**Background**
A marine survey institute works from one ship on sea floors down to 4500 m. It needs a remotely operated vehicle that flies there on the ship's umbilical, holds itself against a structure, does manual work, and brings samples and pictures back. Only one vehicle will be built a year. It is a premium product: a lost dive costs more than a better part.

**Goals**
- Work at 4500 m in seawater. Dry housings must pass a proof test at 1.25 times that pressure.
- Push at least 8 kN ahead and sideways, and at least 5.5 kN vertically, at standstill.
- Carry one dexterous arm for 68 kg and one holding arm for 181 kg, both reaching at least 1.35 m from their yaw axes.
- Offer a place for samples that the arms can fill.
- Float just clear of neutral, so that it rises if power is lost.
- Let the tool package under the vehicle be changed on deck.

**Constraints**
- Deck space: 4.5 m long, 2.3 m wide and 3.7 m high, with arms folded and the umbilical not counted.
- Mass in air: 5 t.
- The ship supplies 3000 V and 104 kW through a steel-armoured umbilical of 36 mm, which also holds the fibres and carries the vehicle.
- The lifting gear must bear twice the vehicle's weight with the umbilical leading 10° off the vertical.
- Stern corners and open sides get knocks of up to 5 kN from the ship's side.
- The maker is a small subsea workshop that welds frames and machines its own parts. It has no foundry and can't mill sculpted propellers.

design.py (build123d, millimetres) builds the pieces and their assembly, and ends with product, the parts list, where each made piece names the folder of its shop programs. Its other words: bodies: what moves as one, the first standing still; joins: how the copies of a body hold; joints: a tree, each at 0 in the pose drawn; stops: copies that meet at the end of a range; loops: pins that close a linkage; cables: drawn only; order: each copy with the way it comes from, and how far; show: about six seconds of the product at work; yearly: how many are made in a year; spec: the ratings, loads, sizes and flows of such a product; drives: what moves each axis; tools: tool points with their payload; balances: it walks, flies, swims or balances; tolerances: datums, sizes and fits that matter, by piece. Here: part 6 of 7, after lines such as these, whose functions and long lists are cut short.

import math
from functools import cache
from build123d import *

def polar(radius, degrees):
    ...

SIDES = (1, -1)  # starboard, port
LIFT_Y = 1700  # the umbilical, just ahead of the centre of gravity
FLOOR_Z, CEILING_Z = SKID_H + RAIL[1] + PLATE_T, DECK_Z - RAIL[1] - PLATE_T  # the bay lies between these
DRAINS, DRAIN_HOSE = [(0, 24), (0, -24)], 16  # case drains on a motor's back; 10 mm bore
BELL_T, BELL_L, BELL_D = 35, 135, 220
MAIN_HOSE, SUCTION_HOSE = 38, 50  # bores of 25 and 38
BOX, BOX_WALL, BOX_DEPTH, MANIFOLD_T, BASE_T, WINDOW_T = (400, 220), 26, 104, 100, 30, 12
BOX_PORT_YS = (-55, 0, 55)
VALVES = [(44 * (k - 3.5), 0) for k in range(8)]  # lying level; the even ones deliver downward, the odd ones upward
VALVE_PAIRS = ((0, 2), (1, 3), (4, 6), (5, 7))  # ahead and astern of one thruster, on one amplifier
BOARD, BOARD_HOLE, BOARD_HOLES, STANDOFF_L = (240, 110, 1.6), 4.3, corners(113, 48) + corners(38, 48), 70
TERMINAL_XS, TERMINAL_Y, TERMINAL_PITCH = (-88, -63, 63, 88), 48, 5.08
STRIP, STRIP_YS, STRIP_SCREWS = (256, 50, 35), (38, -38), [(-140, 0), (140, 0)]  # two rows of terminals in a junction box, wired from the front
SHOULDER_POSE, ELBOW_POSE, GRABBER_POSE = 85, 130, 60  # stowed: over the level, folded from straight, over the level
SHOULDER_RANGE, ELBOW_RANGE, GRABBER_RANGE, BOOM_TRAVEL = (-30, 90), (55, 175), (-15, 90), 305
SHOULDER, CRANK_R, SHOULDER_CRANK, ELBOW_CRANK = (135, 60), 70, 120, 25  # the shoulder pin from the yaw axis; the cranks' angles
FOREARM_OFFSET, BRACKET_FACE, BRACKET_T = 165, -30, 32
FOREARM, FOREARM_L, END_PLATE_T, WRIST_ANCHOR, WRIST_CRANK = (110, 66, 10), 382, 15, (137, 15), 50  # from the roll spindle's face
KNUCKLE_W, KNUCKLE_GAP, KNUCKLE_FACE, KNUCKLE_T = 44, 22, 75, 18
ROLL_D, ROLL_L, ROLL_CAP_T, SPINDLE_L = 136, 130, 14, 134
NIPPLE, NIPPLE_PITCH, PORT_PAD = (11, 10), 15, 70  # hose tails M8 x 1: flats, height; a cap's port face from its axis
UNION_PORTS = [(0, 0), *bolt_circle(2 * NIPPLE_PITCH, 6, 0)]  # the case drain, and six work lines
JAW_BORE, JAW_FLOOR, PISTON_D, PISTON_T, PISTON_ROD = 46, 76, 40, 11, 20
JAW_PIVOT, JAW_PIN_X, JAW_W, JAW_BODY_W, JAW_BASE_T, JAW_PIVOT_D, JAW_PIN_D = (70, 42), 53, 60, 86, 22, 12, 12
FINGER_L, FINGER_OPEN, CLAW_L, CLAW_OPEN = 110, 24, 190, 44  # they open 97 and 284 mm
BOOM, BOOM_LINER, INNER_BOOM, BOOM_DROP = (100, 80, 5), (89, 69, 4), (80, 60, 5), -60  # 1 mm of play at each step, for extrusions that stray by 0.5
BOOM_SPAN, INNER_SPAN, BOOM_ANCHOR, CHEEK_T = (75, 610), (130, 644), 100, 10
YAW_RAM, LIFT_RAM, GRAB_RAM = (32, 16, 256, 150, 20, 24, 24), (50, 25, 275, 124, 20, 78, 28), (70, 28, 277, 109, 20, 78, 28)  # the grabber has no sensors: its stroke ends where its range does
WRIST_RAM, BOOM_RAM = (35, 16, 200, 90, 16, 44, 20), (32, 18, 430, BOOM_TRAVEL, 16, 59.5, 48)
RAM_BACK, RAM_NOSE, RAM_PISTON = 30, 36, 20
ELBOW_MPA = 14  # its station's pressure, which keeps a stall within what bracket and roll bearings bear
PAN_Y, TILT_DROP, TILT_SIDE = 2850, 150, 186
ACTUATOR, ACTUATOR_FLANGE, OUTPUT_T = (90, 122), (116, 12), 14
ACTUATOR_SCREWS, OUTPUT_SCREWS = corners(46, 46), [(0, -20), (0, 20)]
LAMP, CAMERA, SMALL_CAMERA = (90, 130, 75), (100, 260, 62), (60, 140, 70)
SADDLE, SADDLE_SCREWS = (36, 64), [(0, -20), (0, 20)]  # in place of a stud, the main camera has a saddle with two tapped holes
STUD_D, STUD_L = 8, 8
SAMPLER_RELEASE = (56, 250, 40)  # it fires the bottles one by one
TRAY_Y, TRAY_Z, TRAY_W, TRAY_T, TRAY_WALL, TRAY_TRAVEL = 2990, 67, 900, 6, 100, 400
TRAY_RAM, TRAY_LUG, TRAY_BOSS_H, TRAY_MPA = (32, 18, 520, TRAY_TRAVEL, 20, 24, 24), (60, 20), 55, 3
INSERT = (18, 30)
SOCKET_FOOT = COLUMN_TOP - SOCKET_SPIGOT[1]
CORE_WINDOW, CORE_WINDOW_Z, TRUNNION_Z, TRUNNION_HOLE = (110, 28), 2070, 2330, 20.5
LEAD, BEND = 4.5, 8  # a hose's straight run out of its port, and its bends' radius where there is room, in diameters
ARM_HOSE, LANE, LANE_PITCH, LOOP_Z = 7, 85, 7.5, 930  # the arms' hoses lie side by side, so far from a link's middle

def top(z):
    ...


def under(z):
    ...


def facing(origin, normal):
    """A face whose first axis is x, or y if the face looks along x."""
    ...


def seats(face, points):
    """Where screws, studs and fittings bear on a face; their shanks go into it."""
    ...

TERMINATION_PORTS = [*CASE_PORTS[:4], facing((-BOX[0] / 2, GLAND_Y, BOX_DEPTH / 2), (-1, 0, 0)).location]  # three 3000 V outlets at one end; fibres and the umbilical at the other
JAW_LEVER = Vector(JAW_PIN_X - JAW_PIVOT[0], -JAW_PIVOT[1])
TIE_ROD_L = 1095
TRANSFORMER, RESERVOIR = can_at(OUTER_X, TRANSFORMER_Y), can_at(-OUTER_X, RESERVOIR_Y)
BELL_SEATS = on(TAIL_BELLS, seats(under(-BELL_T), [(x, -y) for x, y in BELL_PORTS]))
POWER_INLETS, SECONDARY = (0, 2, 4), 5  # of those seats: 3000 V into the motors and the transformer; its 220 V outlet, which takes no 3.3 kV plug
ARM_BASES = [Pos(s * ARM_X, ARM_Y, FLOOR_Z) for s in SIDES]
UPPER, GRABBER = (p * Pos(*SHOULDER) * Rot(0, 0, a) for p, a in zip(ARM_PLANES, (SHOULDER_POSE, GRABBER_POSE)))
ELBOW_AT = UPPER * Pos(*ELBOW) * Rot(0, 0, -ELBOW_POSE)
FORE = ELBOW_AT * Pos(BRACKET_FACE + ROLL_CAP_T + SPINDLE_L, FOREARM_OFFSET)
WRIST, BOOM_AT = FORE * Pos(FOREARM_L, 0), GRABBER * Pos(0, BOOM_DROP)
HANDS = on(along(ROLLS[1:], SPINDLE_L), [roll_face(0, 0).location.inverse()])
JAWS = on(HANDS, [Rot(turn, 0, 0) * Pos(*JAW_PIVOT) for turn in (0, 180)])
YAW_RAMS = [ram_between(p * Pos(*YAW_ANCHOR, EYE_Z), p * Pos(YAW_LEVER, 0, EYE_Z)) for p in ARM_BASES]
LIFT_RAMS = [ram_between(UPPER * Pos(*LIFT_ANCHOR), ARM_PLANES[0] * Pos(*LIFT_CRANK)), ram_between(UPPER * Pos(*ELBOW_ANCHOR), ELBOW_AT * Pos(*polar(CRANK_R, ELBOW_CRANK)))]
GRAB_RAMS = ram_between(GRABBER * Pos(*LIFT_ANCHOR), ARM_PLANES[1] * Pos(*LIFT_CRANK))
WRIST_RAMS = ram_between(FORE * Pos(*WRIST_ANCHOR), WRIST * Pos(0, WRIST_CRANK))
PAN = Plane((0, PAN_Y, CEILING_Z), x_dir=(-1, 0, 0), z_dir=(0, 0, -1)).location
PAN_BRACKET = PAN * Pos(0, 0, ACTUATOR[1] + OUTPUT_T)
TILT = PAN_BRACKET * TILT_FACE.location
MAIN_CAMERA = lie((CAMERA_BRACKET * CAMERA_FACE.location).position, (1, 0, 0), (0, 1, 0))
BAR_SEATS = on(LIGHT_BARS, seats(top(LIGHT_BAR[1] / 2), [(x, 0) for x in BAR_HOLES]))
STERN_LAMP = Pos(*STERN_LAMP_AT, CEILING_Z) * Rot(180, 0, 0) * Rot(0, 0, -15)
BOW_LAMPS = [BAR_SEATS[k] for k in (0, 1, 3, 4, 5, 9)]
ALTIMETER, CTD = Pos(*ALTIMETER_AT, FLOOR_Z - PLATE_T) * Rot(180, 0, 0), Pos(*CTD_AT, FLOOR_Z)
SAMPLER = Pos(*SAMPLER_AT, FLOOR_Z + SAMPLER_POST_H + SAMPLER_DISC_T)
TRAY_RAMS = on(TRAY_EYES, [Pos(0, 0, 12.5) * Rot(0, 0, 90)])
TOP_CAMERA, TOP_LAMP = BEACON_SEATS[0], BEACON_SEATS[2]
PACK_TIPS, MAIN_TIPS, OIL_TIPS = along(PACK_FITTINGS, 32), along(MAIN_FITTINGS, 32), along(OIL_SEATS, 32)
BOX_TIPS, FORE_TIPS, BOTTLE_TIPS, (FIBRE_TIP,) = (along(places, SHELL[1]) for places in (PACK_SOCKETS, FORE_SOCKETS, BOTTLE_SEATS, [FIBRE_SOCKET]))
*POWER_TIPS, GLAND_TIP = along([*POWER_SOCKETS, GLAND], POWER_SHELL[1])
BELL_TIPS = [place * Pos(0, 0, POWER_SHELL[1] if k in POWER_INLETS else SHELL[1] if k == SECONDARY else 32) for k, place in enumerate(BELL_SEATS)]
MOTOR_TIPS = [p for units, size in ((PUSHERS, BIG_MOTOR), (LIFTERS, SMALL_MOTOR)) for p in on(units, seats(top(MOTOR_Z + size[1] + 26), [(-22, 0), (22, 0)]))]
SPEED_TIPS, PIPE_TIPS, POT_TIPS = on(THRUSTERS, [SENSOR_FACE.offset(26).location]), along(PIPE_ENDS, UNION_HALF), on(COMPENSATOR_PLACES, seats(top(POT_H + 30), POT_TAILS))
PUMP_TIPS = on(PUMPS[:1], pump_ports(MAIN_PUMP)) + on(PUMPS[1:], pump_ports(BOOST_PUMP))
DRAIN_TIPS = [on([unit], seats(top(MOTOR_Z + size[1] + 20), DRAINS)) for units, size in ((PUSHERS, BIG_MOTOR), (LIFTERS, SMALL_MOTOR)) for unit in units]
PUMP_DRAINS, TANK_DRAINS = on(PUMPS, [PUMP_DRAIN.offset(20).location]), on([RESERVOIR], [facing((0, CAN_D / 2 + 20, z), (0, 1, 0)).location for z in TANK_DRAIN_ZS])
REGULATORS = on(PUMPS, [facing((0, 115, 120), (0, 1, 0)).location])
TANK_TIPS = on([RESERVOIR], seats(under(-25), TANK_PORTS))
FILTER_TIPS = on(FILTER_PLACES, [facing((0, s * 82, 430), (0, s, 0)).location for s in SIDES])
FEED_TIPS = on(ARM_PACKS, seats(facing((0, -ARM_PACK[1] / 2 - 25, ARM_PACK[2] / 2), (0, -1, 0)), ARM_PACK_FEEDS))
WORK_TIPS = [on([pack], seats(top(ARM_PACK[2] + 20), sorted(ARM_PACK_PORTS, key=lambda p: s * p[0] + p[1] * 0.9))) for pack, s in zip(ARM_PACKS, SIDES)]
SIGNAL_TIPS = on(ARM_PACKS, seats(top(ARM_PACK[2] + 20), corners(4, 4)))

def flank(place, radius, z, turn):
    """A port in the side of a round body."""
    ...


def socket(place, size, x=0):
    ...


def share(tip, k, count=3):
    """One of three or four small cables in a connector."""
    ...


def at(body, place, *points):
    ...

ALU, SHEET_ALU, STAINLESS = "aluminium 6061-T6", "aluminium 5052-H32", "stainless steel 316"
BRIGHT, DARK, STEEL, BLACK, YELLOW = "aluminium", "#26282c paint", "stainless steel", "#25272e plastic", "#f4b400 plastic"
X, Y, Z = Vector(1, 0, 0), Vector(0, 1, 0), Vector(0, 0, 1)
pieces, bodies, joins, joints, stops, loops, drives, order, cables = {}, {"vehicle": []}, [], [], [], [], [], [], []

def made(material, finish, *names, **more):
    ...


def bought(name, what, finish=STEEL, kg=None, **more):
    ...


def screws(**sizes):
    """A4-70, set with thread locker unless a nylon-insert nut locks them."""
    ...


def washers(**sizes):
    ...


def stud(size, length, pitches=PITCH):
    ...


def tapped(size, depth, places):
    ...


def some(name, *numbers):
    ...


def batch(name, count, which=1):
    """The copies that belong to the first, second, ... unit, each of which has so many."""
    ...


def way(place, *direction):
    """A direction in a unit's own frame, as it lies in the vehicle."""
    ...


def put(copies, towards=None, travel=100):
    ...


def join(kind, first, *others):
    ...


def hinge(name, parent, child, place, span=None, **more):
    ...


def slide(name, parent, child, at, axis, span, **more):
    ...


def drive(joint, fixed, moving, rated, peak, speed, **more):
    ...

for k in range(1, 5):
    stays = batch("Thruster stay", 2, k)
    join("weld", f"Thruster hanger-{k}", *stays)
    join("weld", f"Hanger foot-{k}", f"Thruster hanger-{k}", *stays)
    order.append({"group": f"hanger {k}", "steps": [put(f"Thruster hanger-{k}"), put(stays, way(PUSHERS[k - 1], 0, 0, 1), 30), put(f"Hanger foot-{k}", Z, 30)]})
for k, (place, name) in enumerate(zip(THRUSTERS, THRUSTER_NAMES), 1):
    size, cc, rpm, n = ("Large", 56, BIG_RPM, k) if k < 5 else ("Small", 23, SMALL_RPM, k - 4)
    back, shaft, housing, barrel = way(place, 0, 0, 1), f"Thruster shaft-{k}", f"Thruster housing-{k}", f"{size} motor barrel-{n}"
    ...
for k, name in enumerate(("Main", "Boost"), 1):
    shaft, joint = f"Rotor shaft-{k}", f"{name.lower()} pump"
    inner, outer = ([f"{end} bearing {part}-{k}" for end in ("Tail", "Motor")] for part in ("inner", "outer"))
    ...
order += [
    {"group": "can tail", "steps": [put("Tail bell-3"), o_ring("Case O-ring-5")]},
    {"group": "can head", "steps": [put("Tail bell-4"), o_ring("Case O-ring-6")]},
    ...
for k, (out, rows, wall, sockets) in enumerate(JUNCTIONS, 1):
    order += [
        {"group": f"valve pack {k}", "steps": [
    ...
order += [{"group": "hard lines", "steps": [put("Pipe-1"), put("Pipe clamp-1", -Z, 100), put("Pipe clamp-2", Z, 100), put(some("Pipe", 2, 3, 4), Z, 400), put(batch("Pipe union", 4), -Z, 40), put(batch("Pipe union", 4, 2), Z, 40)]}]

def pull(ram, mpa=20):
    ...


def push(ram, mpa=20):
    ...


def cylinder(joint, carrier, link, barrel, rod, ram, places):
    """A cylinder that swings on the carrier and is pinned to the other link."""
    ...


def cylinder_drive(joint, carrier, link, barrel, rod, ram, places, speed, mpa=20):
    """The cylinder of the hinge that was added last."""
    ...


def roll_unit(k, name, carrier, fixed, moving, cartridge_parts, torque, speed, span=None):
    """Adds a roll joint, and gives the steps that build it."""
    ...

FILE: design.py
def hand(k, name, carrier, jaw_name, opening, length):
    """Adds a wrist with its jaws as a group. The piston pulls them shut."""
    place, roll, jaws = HANDS[k - 1], f"{name} wrist roll", batch(jaw_name, 2)
    ahead, across = way(place, 1, 0, 0), way(place, 0, 0, 1)
    steps = roll_unit(k + 1, roll, carrier, f"Wrist motor-{k}", f"Wrist gerotor-{k}", [f"Jaw cylinder-{k}", f"Jaw piston-{k}"], 205, 210)
    bodies[roll] += [f"Jaw body-{k}", *batch("Jaw screw", 6, k), *batch("Jaw pivot", 2, k)]
    bodies[f"{name} piston"] = [f"Jaw piston-{k}", f"Jaw cross pin-{k}"]
    stroke = JAW_PIVOT[0] - JAW_PIN_X + JAW_PIVOT[1] * math.tan(math.radians(opening) + math.atan2(JAW_LEVER.X, -JAW_LEVER.Y))
    slide(f"{name} jaw", roll, f"{name} piston", place.position, ahead, [0, round(stroke, 1)])
    force = 20 * math.pi / 4 * (PISTON_D ** 2 - PISTON_ROD ** 2)
    drive(f"{name} jaw", f"Jaw cylinder-{k}", f"Jaw piston-{k}", force, force * 1.1, 20)
    for side, copy, pivot in zip(("upper", "lower"), jaws, JAWS[2 * k - 2:2 * k]):
        bodies[f"{name} {side} jaw"] = [copy]
        hinge(f"{name} {side} jaw", roll, f"{name} {side} jaw", pivot)
        loops.append({"type": "slot", "between": [f"{name} {side} jaw", f"{name} piston"], "at": (place * Pos(JAW_PIN_X, 0)).position, "axis": across, "along": way(pivot, *JAW_LEVER.normalized())})
    join("press", f"Jaw body-{k}", *batch("Jaw pivot", 2, k))
    join("press", f"Jaw piston-{k}", f"Jaw cross pin-{k}")
    order.append({"group": f"{name} hand", "steps": steps + [
        put(f"Jaw body-{k}", ahead, 80), put(batch("Jaw screw", 6, k), ahead, 120), put(jaws[0], way(place, 0, 1, 0), 140), put(jaws[1], way(place, 0, -1, 0), 140),
        put([f"Jaw cross pin-{k}", *batch("Jaw pivot", 2, k)], across, 120)]})
    return {"on": f"Jaw body-{k}", "at": (place * Pos(JAW_PIVOT[0] + length - 20, 0)).position}


def arm_base(k, name, swing):
    """Adds a base with its yaw joint, and gives the steps that build it."""
    yaw, bushes = f"{name} yaw", batch("Link bush", 2, k) + batch("Link bush", 2, k + 2)
    bodies[yaw] = [f"Yoke-{k}", *bushes, f"Yaw eye pin-{2 * k}", f"Crank pin-{2 * k - 1}"]
    hinge(yaw, "vehicle", yaw, ARM_BASES[k - 1], [-swing / 2, swing / 2])
    cylinder_drive(yaw, "vehicle", yaw, f"Yaw cylinder-{k}", f"Yaw rod-{k}", YAW_RAM, YAW_RAMS[k - 1], 30)
    low, high = batch("Base dowel", 2, 2 * k - 1), batch("Base dowel", 2, 2 * k)
    join("press", f"Yoke-{k}", *bushes, f"Yaw eye pin-{2 * k}", f"Crank pin-{2 * k - 1}")
    join("press", f"Arm base block-{k}", *low, *high, f"Yaw eye pin-{2 * k - 1}")
    join("press", f"Arm base plate-{2 * k - 1}", *low)
    join("press", f"Arm base plate-{2 * k}", *high)
    order.append({"group": f"{name} yoke", "steps": [put(f"Yoke-{k}"), put(bushes[0], -Z, 40), put(bushes[1], Z, 40), put(bushes[2], -X, 40), put(bushes[3], X, 100)]})
    return [put(f"Arm base block-{k}"), put(low, -Z, 30), put(high, Z, 30), put(f"Arm base plate-{2 * k - 1}", -Z, 30), put([f"Yaw cylinder-{k}", f"Yaw rod-{k}"], Y, 260), put(f"@{name} yoke", Y, 120),
            put(batch("Yaw eye pin", 2, k), Z, 160), put(f"Arm base plate-{2 * k}", Z, 30), put(f"Yaw pin-{k}", Z, 220),
            put([f"Keeper screw-{k}", f"Arm anode-{k}"], Z, 30), put(f"Pin nut-{k}", -Z, 40)]


arm_steps, grabber_steps = arm_base(1, "arm", 120), arm_base(2, "grabber", 105)
bodies["upper arm"] = ["Upper arm-1", *some("Link pin", 1, 3), *some("Pin nut", 3, 5), *some("Keeper screw", 3, 5), *some("Anchor pin", 1, 2), "Arm anode-3"]
bodies["elbow"] = ["Elbow bracket-1", *batch("Link bush", 2, 5), "Crank pin-2", *batch("Elbow screw", 4)]
hinge("arm shoulder", "arm yaw", "upper arm", UPPER, [a - SHOULDER_POSE for a in SHOULDER_RANGE])
cylinder_drive("arm shoulder", "upper arm", "arm yaw", "Lift cylinder-1", "Lift rod-1", LIFT_RAM, LIFT_RAMS[0], 30)
hinge("arm elbow", "upper arm", "elbow", ELBOW_AT, [ELBOW_POSE - a for a in ELBOW_RANGE[::-1]])
cylinder_drive("arm elbow", "upper arm", "elbow", "Lift cylinder-2", "Lift rod-2", LIFT_RAM, LIFT_RAMS[1], 30, ELBOW_MPA)
forearm_steps = roll_unit(1, "forearm roll", "elbow", "Forearm actuator-1", "Forearm vane-1", ["Forearm union-1"], 340, 45, [-135, 135])
bodies["forearm roll"] += ["Forearm plate-1", "Forearm-1", *batch("Forearm screw", 6), "Wrist pin-1", "Pin nut-6", "Keeper screw-6", "Wrist anchor pin-1", "Arm anode-4"]
bodies["wrist"] = ["Wrist knuckle-1", *batch("Wrist bush", 2), "Wrist crank pin-1", *batch("Wrist screw", 4)]
hinge("wrist bend", "forearm roll", "wrist", WRIST, [-60, 60])
cylinder_drive("wrist bend", "forearm roll", "wrist", "Wrist cylinder-1", "Wrist rod-1", WRIST_RAM, WRIST_RAMS, 45)
bodies["outer boom"] = ["Outer boom-1", "Boom liner-1", *batch("Grabber cheek", 2), "Link pin-2", "Pin nut-4", "Keeper screw-4", "Anchor pin-3", "Boom cylinder-1", "Boom anchor pin-1", "Arm anode-5"]
bodies["inner boom"] = ["Inner boom-1", "Boom plate-1", "Boom rod-1", "Boom rod pin-1", *batch("Wrist screw", 4, 2)]
hinge("grabber shoulder", "grabber yaw", "outer boom", GRABBER, [a - GRABBER_POSE for a in GRABBER_RANGE])

cylinder_drive("grabber shoulder", "outer boom", "grabber yaw", "Grabber cylinder-1", "Grabber rod-1", GRAB_RAM, GRAB_RAMS, 25)
slide("grabber boom", "outer boom", "inner boom", BOOM_AT.position, way(BOOM_AT, 1, 0, 0), [0, BOOM_TRAVEL])
stops += [{"joint": "grabber boom", "at": at, "between": ["Boom cylinder-1", "Boom rod-1"]} for at in (0, BOOM_TRAVEL)]
drive("grabber boom", "Boom cylinder-1", "Boom rod-1", pull(BOOM_RAM), push(BOOM_RAM), 80)
tools = [hand(1, "arm", "wrist", "Finger", FINGER_OPEN, FINGER_L) | {"payload_kg": 68}, hand(2, "grabber", "inner boom", "Claw", CLAW_OPEN, CLAW_L) | {"payload_kg": 181}]
join("press", "Upper arm-1", *some("Anchor pin", 1, 2))
join("press", "Elbow bracket-1", *batch("Link bush", 2, 5), "Crank pin-2")
join("press", "Wrist knuckle-1", *batch("Wrist bush", 2), "Wrist crank pin-1")
join("press", "Forearm-1", "Wrist anchor pin-1")
join("press", "Outer boom-1", "Boom anchor pin-1")
join("press", "Inner boom-1", "Boom rod pin-1")
join("press", "Anchor pin-3", *batch("Grabber cheek", 2))
join("weld", "Forearm-1", "Forearm plate-1")
join("weld", "Outer boom-1", *batch("Grabber cheek", 2))
join("weld", "Inner boom-1", "Boom plate-1")
UPPER_X, FORE_X, BOOM_X = way(UPPER, 1, 0, 0), way(FORE, 1, 0, 0), way(BOOM_AT, 1, 0, 0)
order += [
    {"group": "forearm tube", "steps": [put("Forearm-1"), put("Forearm plate-1", -FORE_X, 30)]},
    {"group": "wrist", "steps": [put("Wrist knuckle-1"), put("Wrist bush-1", -X, 40), put("Wrist bush-2", X, 40), put("@arm hand", FORE_X, 30), put(batch("Wrist screw", 4), -FORE_X, 160)]},
    {"group": "elbow bracket", "steps": [put("Elbow bracket-1"), put("Link bush-9", -X, 40), put("Link bush-10", X, 40)]},
    {"group": "forearm", "steps": forearm_steps + [
        put("@elbow bracket", -FORE_X, 140), put(batch("Elbow screw", 4), -FORE_X, 100), put("@forearm tube", FORE_X, 40), put(batch("Forearm screw", 6), FORE_X, 450),
        put(["Wrist cylinder-1", "Wrist rod-1"], way(WRIST_RAMS[0], 1, 0, 0), 320), put("Wrist anchor pin-1", X, 120), put("@wrist", FORE_X, 100), put(["Wrist pin-1", "Wrist crank pin-1"], X, 140),
        put(["Keeper screw-6", "Arm anode-4"], X, 50), put("Pin nut-6", -X, 70), put(["Lift cylinder-2", "Lift rod-2"], -way(LIFT_RAMS[1][0], 1, 0, 0), 200), put("Crank pin-2", X, 130)]},
    {"group": "arm", "steps": arm_steps + [
        put(["Lift cylinder-1", "Lift rod-1"], Z, 100), put("Crank pin-1", -X, 160), put("Upper arm-1", UPPER_X, 450), put(["Link pin-1", "Anchor pin-1"], X, 260), put("Keeper screw-3", X, 130), put("Pin nut-3", -X, 70),
        put("@forearm", UPPER_X, 450), put(["Link pin-3", "Anchor pin-2"], X, 260), put(["Keeper screw-5", "Arm anode-3"], X, 130), put("Pin nut-5", -X, 70)]},
    {"group": "inner boom", "steps": [
        put("Inner boom-1"), put("Boom plate-1", BOOM_X, 30), put("@grabber hand", BOOM_X, 30), put(batch("Wrist screw", 4, 2), -BOOM_X, 600), put("Boom liner-1", -BOOM_X, 560),
        put(["Boom cylinder-1", "Boom rod-1"], -BOOM_X, 450), put("Boom rod pin-1", X, 110)]},
    {"group": "boom", "steps": [put("Outer boom-1"), put("Grabber cheek-1", -X, 30), put("Grabber cheek-2", X, 30), put("@inner boom", BOOM_X, 560), put("Boom anchor pin-1", X, 130)]},
    {"group": "grabber", "steps": grabber_steps + [
        put(["Grabber cylinder-1", "Grabber rod-1"], Z, 100), put("Crank pin-3", -X, 160), put("@boom", way(GRABBER, 0, -1, 0), 250), put(["Link pin-2", "Anchor pin-3"], X, 260),
        put(["Keeper screw-4", "Arm anode-5"], X, 130), put("Pin nut-4", -X, 70)]}]

made(SHEET_ALU, DARK, "Pan bracket", "Camera bracket")
made(ALU, DARK, "Light bar", "Bar plate")
made(ALU, BRIGHT, "Sampler post", "Sampler base", "Sampler top")
made("PVC", "#d39a5c plastic", "Sampler band")
made("HDPE", BLACK, "Side guard")
bought("Rotary actuator", "subsea hydraulic rotary actuator 40 N m at 6 MPa, with angle sensor", DARK, 2.2)
bought("Rotary output", "subsea hydraulic rotary actuator 40 N m at 6 MPa, with angle sensor", kg=1.4, threads=tapped(8, 12, seats(top(ACTUATOR[1] + OUTPUT_T), OUTPUT_SCREWS)))
bought("Main camera", "HD zoom camera with its saddle clamp, 6000 m, 24 V 15 W", "#77787a paint", 4, threads=tapped(8, 14, seats(under(0), SADDLE_SCREWS)))
for name, what, finish, kg in (("Lamp", "LED flood lamp, 6000 m, 220 V 100 W, dimmable, earthed by its lead", DARK, 1.2), ("Small camera", "fixed camera, 6000 m, 24 V 5 W", DARK, 0.8),
                               ("Sonar", "scanning sonar, 6000 m, 24 V 15 W", BLACK, 3), ("Altimeter", "acoustic altimeter, 6000 m, 24 V 3 W", BLACK, 1.2), ("CTD probe", "conductivity, temperature and depth probe, 24 V 2 W", "#c9c9bd plastic", 3),
                               ("Anode", "zinc anode 2 kg", "zinc", 2), ("Sample bottle", "gas-tight sample bottle 160 mL, titanium", "#2f3036 paint", 1.6),
                               ("Sampler release", "six-way lanyard release for a bottle rosette, 6000 m, 24 V 10 W", DARK, 1.5)):
    bought(name, what, finish, kg, threads=stud(STUD_D, STUD_L))
bought("Lamp port", "LED flood lamp, 6000 m, 220 V 100 W, dimmable, earthed by its lead", "#d8dcb0 plastic", material="glass")
screws(Actuator_screw="M8x20", Output_screw="M8x16", Camera_screw="M8x20", Sampler_screw="M8x130", Guard_screw="M8x30", Trim_screw="M10x70")
washers(Guard_washer=8, Trim_washer=10)
bought("Trim weight", "lead trim slab, epoxy coated", DARK, 136)
bodies["pan"] = ["Rotary output-1", "Pan bracket-1", *batch("Output screw", 2), "Rotary actuator-2", *batch("Actuator screw", 4, 2)]
bodies["tilt"] = ["Rotary output-2", "Camera bracket-1", *batch("Output screw", 2, 2), "Main camera-1", *batch("Camera screw", 2)]
hinge("camera pan", "vehicle", "pan", PAN, [-120, 120])
hinge("camera tilt", "pan", "tilt", TILT, [-45, 45])
for k, joint in enumerate(("camera pan", "camera tilt"), 1):
    drive(joint, f"Rotary actuator-{k}", f"Rotary output-{k}", 40, 44, 30)
    join("weld", f"Light bar-{k}", *batch("Bar plate", 2, k))
join("weld", "Sampler post-1", "Aft floor-1", "Sampler base-1")


def lamp(k):
    return [f"Lamp-{k}", f"Lamp port-{k}"]


order += [
    {"group": "pan and tilt", "steps": [
        put(["Rotary actuator-1", "Rotary output-1"]), put("Pan bracket-1", -Z, 30), put(batch("Output screw", 2), -Z, 230), put(["Rotary actuator-2", "Rotary output-2"], -Z, 150), put(batch("Actuator screw", 4, 2), X, 260),
        put("Camera bracket-1", X, 120), put(batch("Output screw", 2, 2), X, 130), put("Main camera-1", Y, 250), put(batch("Camera screw", 2), -Z, 40)]},
    {"group": "lower light bar", "steps": [put("Light bar-1"), put("Bar plate-1", X, 30), put("Bar plate-2", -X, 30), *(put(parts, way(BAR_SEATS[0], 0, 0, 1), 30) for parts in (*map(lamp, (1, 2, 3, 4)), "Small camera-1"))]},
    {"group": "upper light bar", "steps": [put("Light bar-2"), put("Bar plate-3", X, 30), put("Bar plate-4", -X, 30), *(put(lamp(k), Z, 30) for k in (5, 6)), put([*some("Small camera", 2, 3), "Sonar-1"], Z, 30)]}]

made(ALU, BRIGHT, "Skid runner", "Skid rail", "Skid beam", "Skid transom", "Skid outrigger", "Guide beam", "Bumper post", "Skid post", "Nose strut", "Skid lug", "Tray lug", "Tray boss")
made(SHEET_ALU, BRIGHT, "Tray")
made("HDPE", YELLOW, "Skid bumper")
made("HDPE", BLACK, "Tray guide")
for part, finish in (("cylinder", DARK), ("rod", "chrome")):
    bought(f"Tray {part}", f"stainless hydraulic cylinder 32/18 x {TRAY_TRAVEL}, 21 MPa, with seals, wiper and bronze-bushed eyes", finish, material=STAINLESS)
bought("Sample box", "polyethylene crate 400 x 320 x 240", "#e8d830 plastic", material="HDPE")
bought("Skid shim", "pack of shim washers 22 x 44, aluminium, made up to the gap", BRIGHT, material=SHEET_ALU)
screws(Skid_bolt="M20x100", Skid_nut="ISO7040 M20", Bumper_screw="M8x35", Guide_screw="M8x50", Crate_screw="M8x16")
washers(Bumper_washer=8, Guide_washer=8, Crate_washer=8)
for k in (1, 2):
    posts = batch("Skid post", 3, k)
    join("weld", f"Skid runner-{k}", "Skid transom-1", *batch("Skid beam", 2), *batch("Guide beam", 3), *posts, f"Nose strut-{k}")
    join("weld", f"Skid rail-{k}", "Skid transom-2", *some("Skid beam", 3, 4, 5, 6), *posts, *batch("Skid outrigger", 2, k))
    join("weld", f"Bumper post-{k}", *batch("Skid transom", 2))
    for n in (2 * k - 1, 2 * k):
        join("weld", f"Skid outrigger-{n}", f"Skid lug-{n}")
    join("weld", f"Nose strut-{k}", posts[-1])
join("weld", "Tray boss-1", "Skid beam-2")
join("weld", "Tray lug-1", "Tray-1")
bodies["tray"] = ["Tray-1", "Tray lug-1", "Eye screw-2", "Sample box-1", *batch("Crate washer", 2), *batch("Crate screw", 2)]
slide("tray", "vehicle", "tray", TRAY_RAMS[1].position, Y, [0, TRAY_TRAVEL])
cylinder("tray", "vehicle", "tray", "Tray cylinder-1", "Tray rod-1", TRAY_RAM, TRAY_RAMS)
stops += [{"joint": "tray", "at": at, "between": ["Tray cylinder-1", "Tray rod-1"]} for at in (0, TRAY_TRAVEL)]
drive("tray", "Tray cylinder-1", "Tray rod-1", pull(TRAY_RAM, TRAY_MPA), push(TRAY_RAM, TRAY_MPA), 100)
order += [
    {"group": "tray", "steps": [put("Tray-1"), put("Tray lug-1", -Y, 30), put("Sample box-1", Z, 120), put(batch("Crate washer", 2), Z, 260), put(batch("Crate screw", 2), Z, 260)]},
    {"group": "skid", "steps": [
        put(batch("Skid runner", 2)), put(["Skid transom-1", *batch("Skid beam", 2), *batch("Guide beam", 3)], Z, 80), put([*batch("Bumper post", 2), *batch("Skid post", 6), "Tray boss-1"], Z, 60), put(batch("Nose strut", 2), Z, 400),
        put(batch("Skid rail", 2), Z, 60), put(["Skid transom-2", *some("Skid beam", 3, 4, 5, 6), *batch("Skid outrigger", 4)], Z, 80), put(batch("Skid lug", 4), Z, 80),
        put(batch("Skid bumper", 2), -Y, 40), put(batch("Bumper washer", 4), -Y, 20), put(batch("Bumper screw", 4), -Y, 50),
        put(batch("Tray guide", 2), Y, 1100), put(batch("Guide washer", 6), Z, 20), put(batch("Guide screw", 6), Z, 80), put("@tray", Y, 1100), put(["Tray cylinder-1", "Tray rod-1"], Z, 100), put(batch("Eye screw", 2), Z, 60)]}]

made("foam", YELLOW, "Starboard float", "Port float")
for name in ("Starboard foam", "Port foam"):
    bought(name, "syntactic foam 545 kg/m3, 4500 m: pressure-tested blocks, bonded and routed to shape by their maker, with bedding paste", YELLOW, 944, material="resin")  # 1.73 m3 with the paste
made("HDPE", BLACK, "Stern belt")
made("HDPE", "#3c3e47 plastic", "Side belt", "Corner fender", "Rub strip", "Cheek")
made(STAINLESS, STEEL, "Tie washer", "Column flange", "Lift column", "Umbilical socket", "Umbilical cone", "Foot bar", "Rail hoop", "Rail rung")
made("PA6", "#1560e0 plastic", "Collar half")
bought("Insert", "bonded insert M10, 18 x 30, stainless", threads=tapped(10, INSERT[1] - 4, [Pos()]))
bought("Umbilical", "steel-armoured umbilical 36 mm, 3 kV, with earth core and fibres, its armour potted in a cone", "#5d5a52 paint", 9)
for name, what, finish, kg in (("Radio beacon", "radio beacon with whip aerial and its own cells, 6000 m", DARK, 1.2), ("Transponder", "acoustic transponder with its own cells, 6000 m", "#3a3632 paint", 4.5), ("Flasher", "xenon flasher with its own cells, 6000 m", STEEL, 0.7)):
    bought(name, what, finish, kg, threads=stud(STUD_D, STUD_L))
screws(Tie_rod=f"ROD M20x{TIE_ROD_L}", Tie_nut="ISO7040 M20", Fender_screw="ISO10642 M10x35", Rub_screw="ISO10642 M10x50", Cheek_screw="M10x40", Column_bolt="M20x70", Trunnion_screw="M20x40", Collar_screw="M12x70", Foot_screw="M10x30")
washers(Cheek_washer=10)
join("weld", "Lift column-1", "Column flange-1")
join("glue", "Umbilical socket-1", "Umbilical-1")  # the resin beds the wedge; the taper carries the load
join("press", "Umbilical socket-1", "Umbilical cone-1")
join("clamp", "Umbilical socket-1", *batch("Collar half", 2))
for k, (side, outward) in enumerate((("Starboard", X), ("Port", -X)), 1):
    join("glue", f"{side} float-1", f"{side} foam-1", *batch("Insert", 4, k))
    join("weld", f"Rail hoop-{k}", *batch("Foot bar", 2), *batch("Rail rung", 2))
    order.append({"group": f"{side} float", "steps": [put(f"{side} float-1"), put(f"{side} foam-1", -outward, 1000), put(batch("Insert", 4, k), outward, 40), *[put(batch("Insert", 4, 3), Z, 40)] * (k == 1)]})
join("glue", "Starboard float-1", *batch("Insert", 4, 3))
order += [
    {"group": "column", "steps": [put("Column flange-1"), put("Lift column-1", Z, 30)]},
    {"group": "termination", "steps": [put("Umbilical socket-1"), put("Umbilical-1", -Z, 1950), put("Umbilical cone-1", Z, 1150)]},
    {"group": "top rail", "steps": [put(batch("Rail rung", 2)), put("Rail hoop-1", -X, 60), put("Rail hoop-2", X, 60), put(batch("Foot bar", 2), -Z, 30), put(lamp(8), [Z * 12, -Y * 200]),
                                    put(["Small camera-4", "Radio beacon-1"], [Z * 12, -Y * 200]), put(["Transponder-1", "Flasher-1"], [Z * 12, Y * 200])]}]

HOSE, OIL_FILLED, MOULDED, WIRE, RETURN, EARTH = "black rubber", "#8a6428 plastic", "#1d1f24 plastic", "#b3202a plastic", "#20409a plastic", "#7fb020 plastic"


def run(d, finish, points):
    """A hose or cable along (body, point) pairs, with an arc at each corner."""
    legs = [b - a for (_, a), (_, b) in zip(points, points[1:])]
    ways = [leg.normalized() for leg in legs]
    turns = [0, *((b - a).length / (b + a).length + 1e-9 for a, b in zip(ways, ways[1:])), 0]  # tangents of the half angles
    through = [[*points[0], ways[0]]]
    for k, (body, corner) in enumerate(points[1:-1], 1):
        radius = min(BEND * d, legs[k - 1].length / (turns[k - 1] + turns[k]), legs[k].length / (turns[k] + turns[k + 1]))
        before, after = ways[k - 1], ways[k]
        arc = [(corner - before * radius * turns[k], before), (corner + after * radius * turns[k], after)]
        if turns[k] > 0.5:
            arc.insert(1, (corner + (after - before).normalized() * radius * (math.hypot(1, turns[k]) - 1), (before + after).normalized()))
        for spot, heading in arc:
            if min((spot - through[-1][1]).length, (spot - points[-1][1]).length) > d / 10:
                through.append([body, spot, heading])
    cables.append({"d": d, "finish": finish, "through": through + [[*points[-1], ways[-1]]]})


def lay(d, finish, start, end, *bends, frame=Pos(), body="vehicle"):
    """From port to port round the bends. In place of a port, an end may be the points that lead away from one."""
    first, last = (e if isinstance(e, list) else at(body, frame * e, (0, 0, 0), (0, 0, LEAD * d)) for e in (start, end))
    run(d, finish, first + at(body, frame, *bends) + last[::-1])


# Supply
#   3000 V, three-phase, 2 x 12 A: ship, umbilical, aft junction box, the two 48 kW motors. The ship's starters drive them and read their thermistors.
#   3000 V, single-phase, 2.7 A: ship, umbilical, aft junction box, transformer.
#   220 V, 8 A: transformer, electronics bottle; there fused by branch: the 24 V supply 4.2 A, the lamp dimmer in the fore junction box 3.6 A.
#   24 V, 29 A of the supply's 60, fused by branch: computer, multiplexer, gyrocompass and fan 3 A; each thruster pack 8 A; each arm pack 3 A; the instrument switch in the fore junction box 4 A.
#   Oil at 20 MPa, 135 + at most 144 L/min, less what the limiter's setting takes (the boost pump gives up to 213 at lower pressure): reservoir, pumps, filters, thruster packs, arm packs; the link between the arm packs makes one rail of the two.
#   The arm packs reduce it to 14 MPa for the elbow, to 6 MPa for pan and tilt and to 3 MPa for the tray.
# Drivers and inputs, all on RS-485 from the computer, which has a fibre to the ship
#   Each valve board drives one pump's pressure selector and four thrusters: for each, an amplifier with its ahead and astern valve (0.8 A) and a speed input.
#   The starboard arm pack works the arm and the tray and reads the sensors in the arm's four cylinders and two roll motors; the port one works the grabber, pan and tilt and reads those of pan and tilt.
#   The dimmer has a fused channel each for the lower bar (1.8 A), the upper bar (0.9 A), the stern lamp and the top lamp.
#   The instrument switch has one each for the five cameras, sonar, altimeter, CTD probe, the reservoir's level and the sampler's release.
# Earth: the umbilical's earth core goes to a stud in the aft junction box; straps bond each box's base to its wall and to the frame. Each 3000 V connector has an earth pin for its can, and the 220 V lead an earth core for the bottle.
# Stop: the button on the ship's console opens the 3000 V contactors, as the insulation monitor does; the pumps stop, the valves spring shut and the locks hold the arms.
# Hoses and cables are tied to the frame along their ways

# Pumps: suction, pressure, return
lay(SUCTION_HOSE, HOSE, TANK_TIPS[2], PUMP_TIPS[0], (-330, 900, 1040), (390, 2100, 1160))
lay(SUCTION_HOSE, HOSE, TANK_TIPS[3], PUMP_TIPS[2], (-520, 910, 1100), (-280, 2160, 1330))
lay(MAIN_HOSE, HOSE, PUMP_TIPS[1], FILTER_TIPS[0], (500, 2220, 910), (700, 1260, 1000))
lay(MAIN_HOSE, HOSE, PUMP_TIPS[3], FILTER_TIPS[2], (-690, 2490, 1300), (-180, 1550, 1350), (320, 830, 1160))
lay(MAIN_HOSE, HOSE, FILTER_TIPS[1], MAIN_TIPS[0], (670, 290, 910))
lay(MAIN_HOSE, HOSE, FILTER_TIPS[3], MAIN_TIPS[4], (-190, 180, 930), (-10, 990, 780), (-50, 1470, 900), (-160, 1630, 920), (-160, 1830, 910), (-310, 2090, 910))
lay(MAIN_HOSE, HOSE, MAIN_TIPS[3], TANK_TIPS[0], (-10, -90, 1000), (-520, 630, 710))
lay(MAIN_HOSE, HOSE, MAIN_TIPS[6], TANK_TIPS[1], (-460, 2010, 1320), (-600, 920, 1110))
# Aft starboard thrusters, by way of the hard lines
lay(20, HOSE, PACK_TIPS[6], PIPE_TIPS[0], (320, 980, 790), (700, 1010, 880))
lay(20, HOSE, PACK_TIPS[4], PIPE_TIPS[1], (610, 790, 900))
lay(16, HOSE, PACK_TIPS[2], PIPE_TIPS[2], (560, 980, 700))
lay(16, HOSE, PACK_TIPS[0], PIPE_TIPS[3], (360, 980, 760), (840, 910, 920))
lay(20, HOSE, PIPE_TIPS[4], MOTOR_TIPS[0], (210, 570, 1490))
lay(20, HOSE, PIPE_TIPS[5], MOTOR_TIPS[1], (80, 560, 1360))
lay(16, HOSE, PIPE_TIPS[6], MOTOR_TIPS[8], (470, 1000, 1500), (470, 1140, 2050))
lay(16, HOSE, PIPE_TIPS[7], MOTOR_TIPS[9], (790, 880, 1450), (510, 950, 1480), (460, 1220, 2000))
# Aft port thrusters
lay(20, HOSE, PACK_TIPS[1], MOTOR_TIPS[2], (-100, 680, 1190))
lay(20, HOSE, PACK_TIPS[3], MOTOR_TIPS[3], (-150, 590, 1250), (-230, 480, 1420))
lay(16, HOSE, PACK_TIPS[5], MOTOR_TIPS[10], (-450, 990, 1400), (-650, 1060, 2030))
lay(16, HOSE, PACK_TIPS[7], MOTOR_TIPS[11], (0, 920, 1320), (-300, 980, 1550), (-350, 990, 1610), (-500, 1020, 1630), (-460, 1250, 2020))
# Fore thrusters
lay(20, HOSE, PACK_TIPS[8], MOTOR_TIPS[4], (170, 2490, 730), (180, 2920, 1190))
lay(20, HOSE, PACK_TIPS[10], MOTOR_TIPS[5], (50, 2890, 870))
lay(20, HOSE, PACK_TIPS[14], MOTOR_TIPS[7], (-200, 2430, 780), (-290, 2960, 1120))
lay(20, HOSE, PACK_TIPS[12], MOTOR_TIPS[6], (-90, 2480, 790))
lay(16, HOSE, PACK_TIPS[9], MOTOR_TIPS[12], (280, 2150, 1460), (470, 2180, 1640), (510, 2190, 2060))
lay(16, HOSE, PACK_TIPS[11], MOTOR_TIPS[13], (250, 2150, 1450), (470, 2080, 1640), (550, 2150, 2000))
lay(16, HOSE, PACK_TIPS[15], MOTOR_TIPS[14], (-480, 2390, 1500), (-500, 2330, 2060))
lay(16, HOSE, PACK_TIPS[13], MOTOR_TIPS[15], (-500, 2420, 1400), (-460, 2210, 2020))
# Case drains: each vertical thruster through its neighbour to the reservoir, and the pumps
lay(DRAIN_HOSE, HOSE, DRAIN_TIPS[4][0], DRAIN_TIPS[0][0], (510, 1060, 2050), (500, 950, 1460), (250, 360, 1370))
lay(DRAIN_HOSE, HOSE, DRAIN_TIPS[5][0], DRAIN_TIPS[1][0], (-490, 1280, 2020), (-480, 950, 1480), (-260, 340, 1380))
lay(DRAIN_HOSE, HOSE, DRAIN_TIPS[6][0], DRAIN_TIPS[2][0], (590, 2270, 2000), (490, 2420, 1480), (280, 2890, 1340))
lay(DRAIN_HOSE, HOSE, DRAIN_TIPS[7][0], DRAIN_TIPS[3][0], (-490, 2240, 1980), (-500, 2400, 1510), (-210, 2890, 1270))
lay(DRAIN_HOSE, HOSE, DRAIN_TIPS[1][1], TANK_DRAINS[0], (-210, 400, 1130))
lay(DRAIN_HOSE, HOSE, DRAIN_TIPS[0][1], TANK_DRAINS[1], (170, 590, 1100), (-370, 730, 1120))
lay(DRAIN_HOSE, HOSE, DRAIN_TIPS[2][1], TANK_DRAINS[4], (90, 2530, 1210), (-210, 2000, 1270))
lay(DRAIN_HOSE, HOSE, DRAIN_TIPS[3][1], TANK_DRAINS[5], (-210, 2750, 1150), (-590, 1850, 1290))
lay(DRAIN_HOSE, HOSE, PUMP_DRAINS[0], TANK_DRAINS[2], (0, 1560, 1000))
lay(DRAIN_HOSE, HOSE, PUMP_DRAINS[1], TANK_DRAINS[3])
# Arm packs: pressure, return, link
lay(16, HOSE, MAIN_TIPS[5], FEED_TIPS[3], (240, 2610, 830))
lay(16, HOSE, MAIN_TIPS[7], FEED_TIPS[2], (320, 2480, 900))
lay(16, HOSE, MAIN_TIPS[1], FEED_TIPS[4], (-100, 1560, 880), (-240, 2350, 580))
lay(16, HOSE, MAIN_TIPS[2], FEED_TIPS[6], (90, 1720, 850))
lay(16, HOSE, FEED_TIPS[0], FEED_TIPS[7])
# 3000 V: the umbilical's core down the column, the motors and the transformer
lay(18, MOULDED, at("vehicle", Pos(0, LIFT_Y), (0, 0, SOCKET_FOOT), (0, 0, CORE_WINDOW_Z - 35), (0, -200, CORE_WINDOW_Z - 35)), GLAND_TIP, (-180, 1440, 1490))
lay(16, OIL_FILLED, POWER_TIPS[0], BELL_TIPS[0], (390, 790, 1130))
lay(16, OIL_FILLED, POWER_TIPS[2], BELL_TIPS[2], (300, 930, 1090))
lay(16, OIL_FILLED, POWER_TIPS[1], BELL_TIPS[4], (370, 880, 900), (420, 1710, 850))
for k, depth in ((0, 55), (2, 55), (4, 83), (5, 83)):
    run(10, WIRE, at("vehicle", BELL_SEATS[k], (0, 0, -16), (0, 0, -BELL_T - depth)))
# Electronics bottle: 220 V, the thruster packs, the fibre, the fore junction box and the arm packs
lay(14, OIL_FILLED, BOTTLE_TIPS[0], BELL_TIPS[SECONDARY], (-550, 1770, 800), (-150, 1770, 950))
lay(14, OIL_FILLED, BOTTLE_TIPS[1], BOX_TIPS[5], (-560, 1610, 1130))
lay(14, OIL_FILLED, BOTTLE_TIPS[2], BOX_TIPS[11], (-610, 2290, 1160), (270, 2510, 1160))
lay(14, OIL_FILLED, BOTTLE_TIPS[4], FIBRE_TIP, (-650, 1790, 1090))
lay(16, OIL_FILLED, BOTTLE_TIPS[3], FORE_TIPS[0], (-530, 2390, 1280))
lay(8, MOULDED, share(BOTTLE_TIPS[5], 0), FEED_TIPS[1], (-580, 2290, 1060))
lay(8, MOULDED, share(BOTTLE_TIPS[5], 1), FEED_TIPS[5], (-580, 2250, 1040))
# Compensators: one for each motor and each thruster pack, one for the transformer and the aft junction box, one for the fore box
lay(12, OIL_FILLED, POT_TIPS[0], BELL_TIPS[1], (400, 960, 940))
lay(12, OIL_FILLED, POT_TIPS[2], BELL_TIPS[3], (180, 1110, 1000))
lay(12, OIL_FILLED, POT_TIPS[4], OIL_TIPS[0], (350, 870, 840))
lay(12, OIL_FILLED, POT_TIPS[8], OIL_TIPS[1], (-450, 2360, 970), (-190, 2430, 850))
lay(12, OIL_FILLED, POT_TIPS[7], BELL_TIPS[6], (620, 2650, 940))
lay(12, OIL_FILLED, POT_TIPS[6], OIL_TIPS[2], (230, 900, 1130))
lay(12, OIL_FILLED, POT_TIPS[10], OIL_TIPS[3], (-310, 2370, 1100))
# Pressure selectors and speed sensors
lay(6, MOULDED, BOX_TIPS[2], REGULATORS[0], (360, 940, 1000))
lay(6, MOULDED, BOX_TIPS[8], REGULATORS[1], (-300, 2300, 1030))
lay(6, MOULDED, BOX_TIPS[1], SPEED_TIPS[0], (360, 670, 1260))
lay(6, MOULDED, BOX_TIPS[4], SPEED_TIPS[1], (-390, 690, 1300))
lay(6, MOULDED, BOX_TIPS[9], SPEED_TIPS[2], (500, 2740, 1340))
lay(6, MOULDED, BOX_TIPS[7], SPEED_TIPS[3], (-500, 2740, 1340))
lay(6, MOULDED, BOX_TIPS[3], SPEED_TIPS[4], (-160, 900, 1050), (540, 1030, 1730))
lay(6, MOULDED, BOX_TIPS[0], SPEED_TIPS[5], (260, 760, 1130), (-550, 1370, 1700))
lay(6, MOULDED, BOX_TIPS[10], SPEED_TIPS[6], (500, 2050, 1430), (600, 2020, 1750))
lay(6, MOULDED, BOX_TIPS[6], SPEED_TIPS[7], (-550, 2380, 1730))
# Lamps: those on a bar are looped through one another
lay(8, MOULDED, share(FORE_TIPS[2], 0), socket(BOW_LAMPS[3], LAMP, 4.5), (-340, 2510, 1490), (-760, 2990, 1490), (-720, 3160, 1640), (-650, 3320, 2100))
for near, far in zip(BOW_LAMPS[3:0:-1], BOW_LAMPS[2::-1]):
    lay(8, MOULDED, socket(near, LAMP, -4.5), socket(far, LAMP, 4.5), *((p * Pos(x, -LAMP[1] / 2 - 58, 0)).position for p, x in ((near, -60), (far, 60))))
lay(8, MOULDED, share(FORE_TIPS[5], 0), socket(BOW_LAMPS[5], LAMP, 4.5), (290, 2450, 1500), (910, 3070, 1510), (930, 3440, 2130))
lay(8, MOULDED, socket(BOW_LAMPS[5], LAMP, -4.5), socket(BOW_LAMPS[4], LAMP), (280, 3450, 2240), (-270, 3450, 2250))
lay(8, MOULDED, share(FORE_TIPS[2], 1), socket(STERN_LAMP, LAMP), (-380, 2390, 1510), (-610, 660, 1500))
lay(8, MOULDED, share(FORE_TIPS[5], 1), socket(TOP_LAMP, LAMP), (490, 2380, 1520))
# Fixed cameras, sonar, altimeter, CTD probe, the reservoir's level and the sampler's release
lay(8, MOULDED, share(FORE_TIPS[4], 0), socket(BAR_SEATS[2], SMALL_CAMERA), (250, 3120, 1550), (30, 3340, 2080))
lay(8, MOULDED, share(FORE_TIPS[4], 1), socket(BAR_SEATS[6], SMALL_CAMERA), (310, 2460, 1350), (250, 3130, 1540))
lay(8, MOULDED, share(FORE_TIPS[4], 2), socket(BAR_SEATS[8], SMALL_CAMERA), (470, 2740, 1400), (920, 3140, 1590), (900, 3450, 2150))
lay(8, MOULDED, share(FORE_TIPS[3], 1), socket(TOP_CAMERA, SMALL_CAMERA), (470, 2400, 1500), (490, 2170, 2600))
lay(8, MOULDED, share(FORE_TIPS[3], 2), flank(BAR_SEATS[7], 45, 35, 180), (280, 3110, 1520))
lay(6, MOULDED, share(FORE_TIPS[1], 0, 4), flank(ALTIMETER, 35, 35, 90), (-210, 1890, 1260))
lay(6, MOULDED, share(FORE_TIPS[1], 1, 4), flank(CTD, 35, 35, 0), (-300, 2380, 1430), (-460, 1700, 1220), (-300, 720, 770))
lay(6, MOULDED, share(FORE_TIPS[1], 2, 4), RESERVOIR * Pos(0, 60, 600), (-520, 1780, 1210))
lay(6, MOULDED, share(FORE_TIPS[1], 3, 4), SAMPLER * Pos(0, 0, SAMPLER_RELEASE[1]), (-230, 2280, 1440), (650, 1660, 1060))


def ram_port(joint, place, x):
    """On top of a cylinder that lies level."""
    radius = (TRAY_RAM if joint == "tray" else YAW_RAM)[0] / 2 + 4.5
    return at(f"{joint} barrel", place, (x, 0, radius), (x, 0, radius + LEAD * ARM_HOSE))


def over_pan(k):
    """Across the pan axis, from starboard."""
    return at("pan", PAN_BRACKET, (0, 0, 25 + 9 * k)) + at("vehicle", PAN_BRACKET, (-310, 0, 25 + 9 * k))


def tilt_port(k):
    x = TILT_SIDE - 35 - 30 * k
    return at("pan", PAN_BRACKET, (x, 0, TILT_DROP - ACTUATOR[0] / 2), (x, 0, 25 + 9 * k)) + over_pan(k)


def lane_z(k):
    return LANE + LANE_PITCH * k


def to_lane(side, k):
    """Over to a lane beside the shoulder's pin, with slack for yaw and shoulder."""
    base, x = ARM_BASES[side < 0], -side * lane_z(k)
    return at("vehicle", base, (x, 40, LOOP_Z + 9 * (11 - k) - FLOOR_Z)) + at("arm yaw" if side > 0 else "grabber yaw", base, (x, 60, SHOULDER[1]))


def service_loop(side, k):
    tip, loop = WORK_TIPS[side < 0][k].position, to_lane(side, k)
    return [("vehicle", tip), ("vehicle", Vector(tip.X, tip.Y, loop[0][1].Z)), *loop]


PORT_TIP = PORT_PAD + NIPPLE[1]  # of a roll motor, from its link's middle


def to_forearm(k):
    """Up the inboard side and over the elbow's axis to one of the forearm actuator's nine ports."""
    x, y, z = BRACKET_FACE + ROLL_CAP_T / 2, FOREARM_OFFSET + NIPPLE_PITCH * (k - 8), -lane_z(k)
    return at("upper arm", UPPER, (0, 0, z)) + at("upper arm", ELBOW_AT, (0, 0, z)) + at("elbow", ELBOW_AT, (x, y, z), (x, y, -PORT_TIP))


def to_barrel(k, z):
    """Through a window of the upper arm to the shoulder's or the elbow's cylinder."""
    x, y = ((125, 48), (235, 62), (385, 9), (415, 9))[k]
    return at("upper arm", UPPER, (0, 0, z), (x, y, z)) + at("arm shoulder barrel" if k < 2 else "arm elbow barrel", UPPER, (x, y, math.copysign(LIFT_RAM[0] / 2 + 4.5, z)))


# Arm: the shoulder's and elbow's cylinders, then forearm roll and the six ways of its rotary union; a case drain keeps both roll joints at the reservoir's pressure
for k in range(12):
    run(ARM_HOSE, HOSE, service_loop(1, k) + (to_barrel(k, -lane_z(k)) if k < 4 else to_forearm(k)))
lay(ARM_HOSE, HOSE, TANK_DRAINS[6], (to_lane(1, 12) + to_forearm(12))[::-1], (-380, 1680, 1020), (110, 2320, 790), (400, 2750, 900))


def from_union(y, z, height=NIPPLE[1]):
    """Along the forearm, under the wrist cylinder's eye."""
    return at("forearm roll", FORE, (END_PLATE_T + height, y, z), (55, y, z), (110, 0.8 * y - 28, 0.8 * z), (150, 0.8 * y - 28, 0.8 * z))


def to_wrist_barrel(x, y, z):
    underside = WRIST_ANCHOR[1] + (x - WRIST_ANCHOR[0]) * (WRIST_CRANK - WRIST_ANCHOR[1]) / (FOREARM_L - WRIST_ANCHOR[0]) - WRIST_RAM[0] / 2 - 4.3
    return at("forearm roll", FORE, (x, 0.8 * y - 28, 0.8 * z)) + at("wrist bend barrel", FORE, (x, underside, 0.8 * z))


def to_wrist(y, tip, z):
    """From a port of the wrist motor back over the wrist's axis."""
    x = KNUCKLE_FACE + ROLL_CAP_T / 2
    return at("wrist", WRIST, (x, y, tip), (x, y, z)) + at("forearm roll", WRIST, (0, 0, z), (-50, 0, z))


# Beyond the union: the wrist's cylinder, its roll and the jaw, the drain, and the two sensors
UNION_WAYS = [(y, -x) for x, y in UNION_PORTS]
WRIST_WAYS = [to_wrist(NIPPLE_PITCH * (k - 2), PORT_TIP, lane_z(k + 3)) for k in range(5)]
for k, x in ((2, 285), (3, 225)):
    run(ARM_HOSE, HOSE, from_union(*UNION_WAYS[k]) + to_wrist_barrel(x, *UNION_WAYS[k]))
lay(ARM_HOSE, HOSE, from_union(*UNION_WAYS[4]), WRIST_WAYS[4], (195, -20, 20), (240, 0, 110), frame=FORE, body="forearm roll")
lay(ARM_HOSE, HOSE, from_union(*UNION_WAYS[5]), WRIST_WAYS[3], (200, -25, 20), (285, -10, 95), frame=FORE, body="forearm roll")
lay(ARM_HOSE, HOSE, from_union(*UNION_WAYS[0]), WRIST_WAYS[2], (235, -25, 0), (280, -5, 80), frame=FORE, body="forearm roll")
lay(ARM_HOSE, HOSE, from_union(*UNION_WAYS[6]), WRIST_WAYS[1], (230, -35, 5), (300, -5, 55), frame=FORE, body="forearm roll")

lay(ARM_HOSE, HOSE, from_union(*UNION_WAYS[1]), WRIST_WAYS[0], (280, -35, 0), (330, -75, 35), frame=FORE, body="forearm roll")
run(3, MOULDED, from_union(18, 0, 0) + to_wrist_barrel(185, 18, 0))
lay(3, MOULDED, from_union(-18, 0, 0), to_wrist(0, -ROLL_D / 2, -100), (336, -42, -6), (372, -44, -66), frame=FORE, body="forearm roll")
# The arm's sensors, over the yaw axis and up the outboard side; those of the wrist go through the union's slip ring
SIGNAL_ZS, FOREARM_SOCKET = (100, 106, 112), (BRACKET_FACE + ROLL_CAP_T / 2, FOREARM_OFFSET)


def over_yaw(k):
    height = 225 + 6 * k
    return at("vehicle", ARM_BASES[0], (-70, -50, height)) + at("arm yaw", ARM_BASES[0], (0, 0, height), (SIGNAL_ZS[k], 0, height), (SIGNAL_ZS[k], 60, SHOULDER[1]))


TO_SLIP_RING = at("upper arm", UPPER, (0, 0, SIGNAL_ZS[2])) + at("upper arm", ELBOW_AT, (0, 0, SIGNAL_ZS[2])) + at("elbow", ELBOW_AT, (*FOREARM_SOCKET, SIGNAL_ZS[2]), (*FOREARM_SOCKET, ROLL_D / 2))
lay(5, MOULDED, SIGNAL_TIPS[0], (over_yaw(0) + to_barrel(1, SIGNAL_ZS[0]))[::-1], (330, 2890, 790))
lay(5, MOULDED, SIGNAL_TIPS[1], (over_yaw(1) + to_barrel(2, SIGNAL_ZS[1]))[::-1], (240, 2870, 780))
lay(5, MOULDED, SIGNAL_TIPS[2], (over_yaw(2) + TO_SLIP_RING)[::-1], (380, 2900, 800))
lay(5, MOULDED, SIGNAL_TIPS[3], ram_port("arm yaw", YAW_RAMS[0][0], 125), (635, 2825, 745))
# Grabber: the shoulder's cylinder through a cheek's window, then wrist roll, jaw and case drain in a rolling loop for the boom's travel
for k, (x, y, z) in enumerate(((225, 40, 27), (265, 44, 29))):
    run(ARM_HOSE, HOSE, service_loop(-1, k) + at("outer boom", GRABBER, (0, 0, lane_z(k)), (x, y, lane_z(k))) + at("grabber shoulder barrel", GRABBER, (x, y, z)))


def to_claw(k):
    x, y, z = INNER_SPAN[1] + END_PLATE_T + ROLL_CAP_T / 2, NIPPLE_PITCH * (k - 6), lane_z(k)
    return at("outer boom", GRABBER, (0, 0, z), (590, 20, z), (590, -40, z), (330, -40, z), (330, -100, z)) + at("inner boom", BOOM_AT, (x, y, z), (x, y, PORT_TIP))


for k in range(4, 8):
    run(ARM_HOSE, HOSE, service_loop(-1, k) + to_claw(k))
lay(ARM_HOSE, HOSE, TANK_DRAINS[7], (to_lane(-1, 8) + to_claw(8))[::-1], (-590, 1810, 930), (-430, 2750, 930))


def boom_hose(k):
    return service_loop(-1, k) + at("outer boom", GRABBER, (0, 0, lane_z(k)), (70, 0, lane_z(k)))


# The boom's cylinder, from the boom's open end
lay(ARM_HOSE, HOSE, boom_hose(2), facing((BOOM_ANCHOR + RAM_BACK - 6, BOOM_DROP + 18, 0), (-1, 0, 0)).location, (-15, -115, 25), (40, 10, -60), frame=GRABBER, body="outer boom")
lay(ARM_HOSE, HOSE, boom_hose(3), facing((BOOM_ANCHOR + RAM_BACK - 6, BOOM_DROP - 18, 0), (-1, 0, 0)).location, (70, -35, 105), (55, -110, 40), frame=GRABBER, body="outer boom")
# Yaw cylinders and tray
lay(ARM_HOSE, HOSE, WORK_TIPS[0][15], ram_port("arm yaw", YAW_RAMS[0][0], 195), (470, 2915, 735), (580, 2950, 690))
lay(ARM_HOSE, HOSE, WORK_TIPS[0][14], ram_port("arm yaw", YAW_RAMS[0][0], 55), (630, 2795, 750))
lay(ARM_HOSE, HOSE, WORK_TIPS[1][15], ram_port("grabber yaw", YAW_RAMS[1][0], 195), (-340, 2910, 765), (-425, 2925, 705), (-485, 2945, 690))
lay(ARM_HOSE, HOSE, WORK_TIPS[1][14], ram_port("grabber yaw", YAW_RAMS[1][0], 55), (-495, 2800, 755))
lay(ARM_HOSE, HOSE, WORK_TIPS[0][13], ram_port("tray", TRAY_RAMS[0], 455), (270, 2950, 770), (460, 3010, 440))
lay(ARM_HOSE, HOSE, WORK_TIPS[0][12], ram_port("tray", TRAY_RAMS[0], 55), (220, 2550, 730))
# Pan and tilt with their angle sensors, and the main camera in a loop behind it
lay(ARM_HOSE, HOSE, WORK_TIPS[1][13], flank(PAN, ACTUATOR[0] / 2, 40, 180), (-90, 2760, 1380))
lay(ARM_HOSE, HOSE, WORK_TIPS[1][12], flank(PAN, ACTUATOR[0] / 2, 65, 180), (-350, 2850, 1380))
lay(5, MOULDED, SIGNAL_TIPS[4], flank(PAN, ACTUATOR[0] / 2, 90, 180), (-400, 2810, 1380))
lay(ARM_HOSE, HOSE, WORK_TIPS[1][11], tilt_port(0), (-10, 2920, 1310))
lay(ARM_HOSE, HOSE, WORK_TIPS[1][10], tilt_port(1), (-20, 2940, 1280))
lay(5, MOULDED, SIGNAL_TIPS[5], tilt_port(2), (-250, 2840, 910), (310, 2820, 1080))
CAMERA_LOOP = at("tilt", socket(MAIN_CAMERA, CAMERA), (0, 0, 0), (0, 0, 90)) + at("pan", PAN_BRACKET, (65, -235, 52), (65, 0, 52)) + over_pan(3)
lay(8, MOULDED, share(FORE_TIPS[3], 0), CAMERA_LOOP, (270, 2470, 1340), (-40, 2790, 1320))


def mouth(x, side):
    """A screw terminal on the valve board."""
    return facing((x, side * (TERMINAL_Y + 5), MANIFOLD_T + STANDOFF_L + BOARD[2] + 4.5), (0, side, 0)).location


def coil_leads(k, pole):
    """One of the board's eight ways and its valve's tag. Pole 1 is 24 V, pole -1 the switched side."""
    amplifier, astern = divmod(k, 2)
    x, y = VALVES[VALVE_PAIRS[amplifier][astern]]
    return mouth(TERMINAL_XS[amplifier] + TERMINAL_PITCH * (2 * astern - 1 + pole / 2), 1), facing((x + 2 * pole, y + 17.9, MANIFOLD_T + 35), (0, 1, 0)).location


def gland(k, base, dy=0):
    """The inner end of a box's connector."""
    side = SIDES[k // 3]
    return facing((side * (BOX[0] / 2 - 16), BOX_PORT_YS[k % 3] + dy, base + BOX_DEPTH / 2 + 5), (-side, 0, 0)).location


def way_in(row, ways, k, side=0):
    """On top of one way of a row of terminals."""
    return top(BASE_T + STRIP[2]).location * Pos(STRIP[0] / ways * (k - (ways - 1) / 2), STRIP_YS[row] + side * STRIP[1] / 4)


def umbilical_core(k):
    """One of six looms, where it leaves the gland."""
    return Pos(0, 0, BASE_T) * TERMINATION_PORTS[-1] * under(-16).location * Pos(*polar(9, 60 * k))
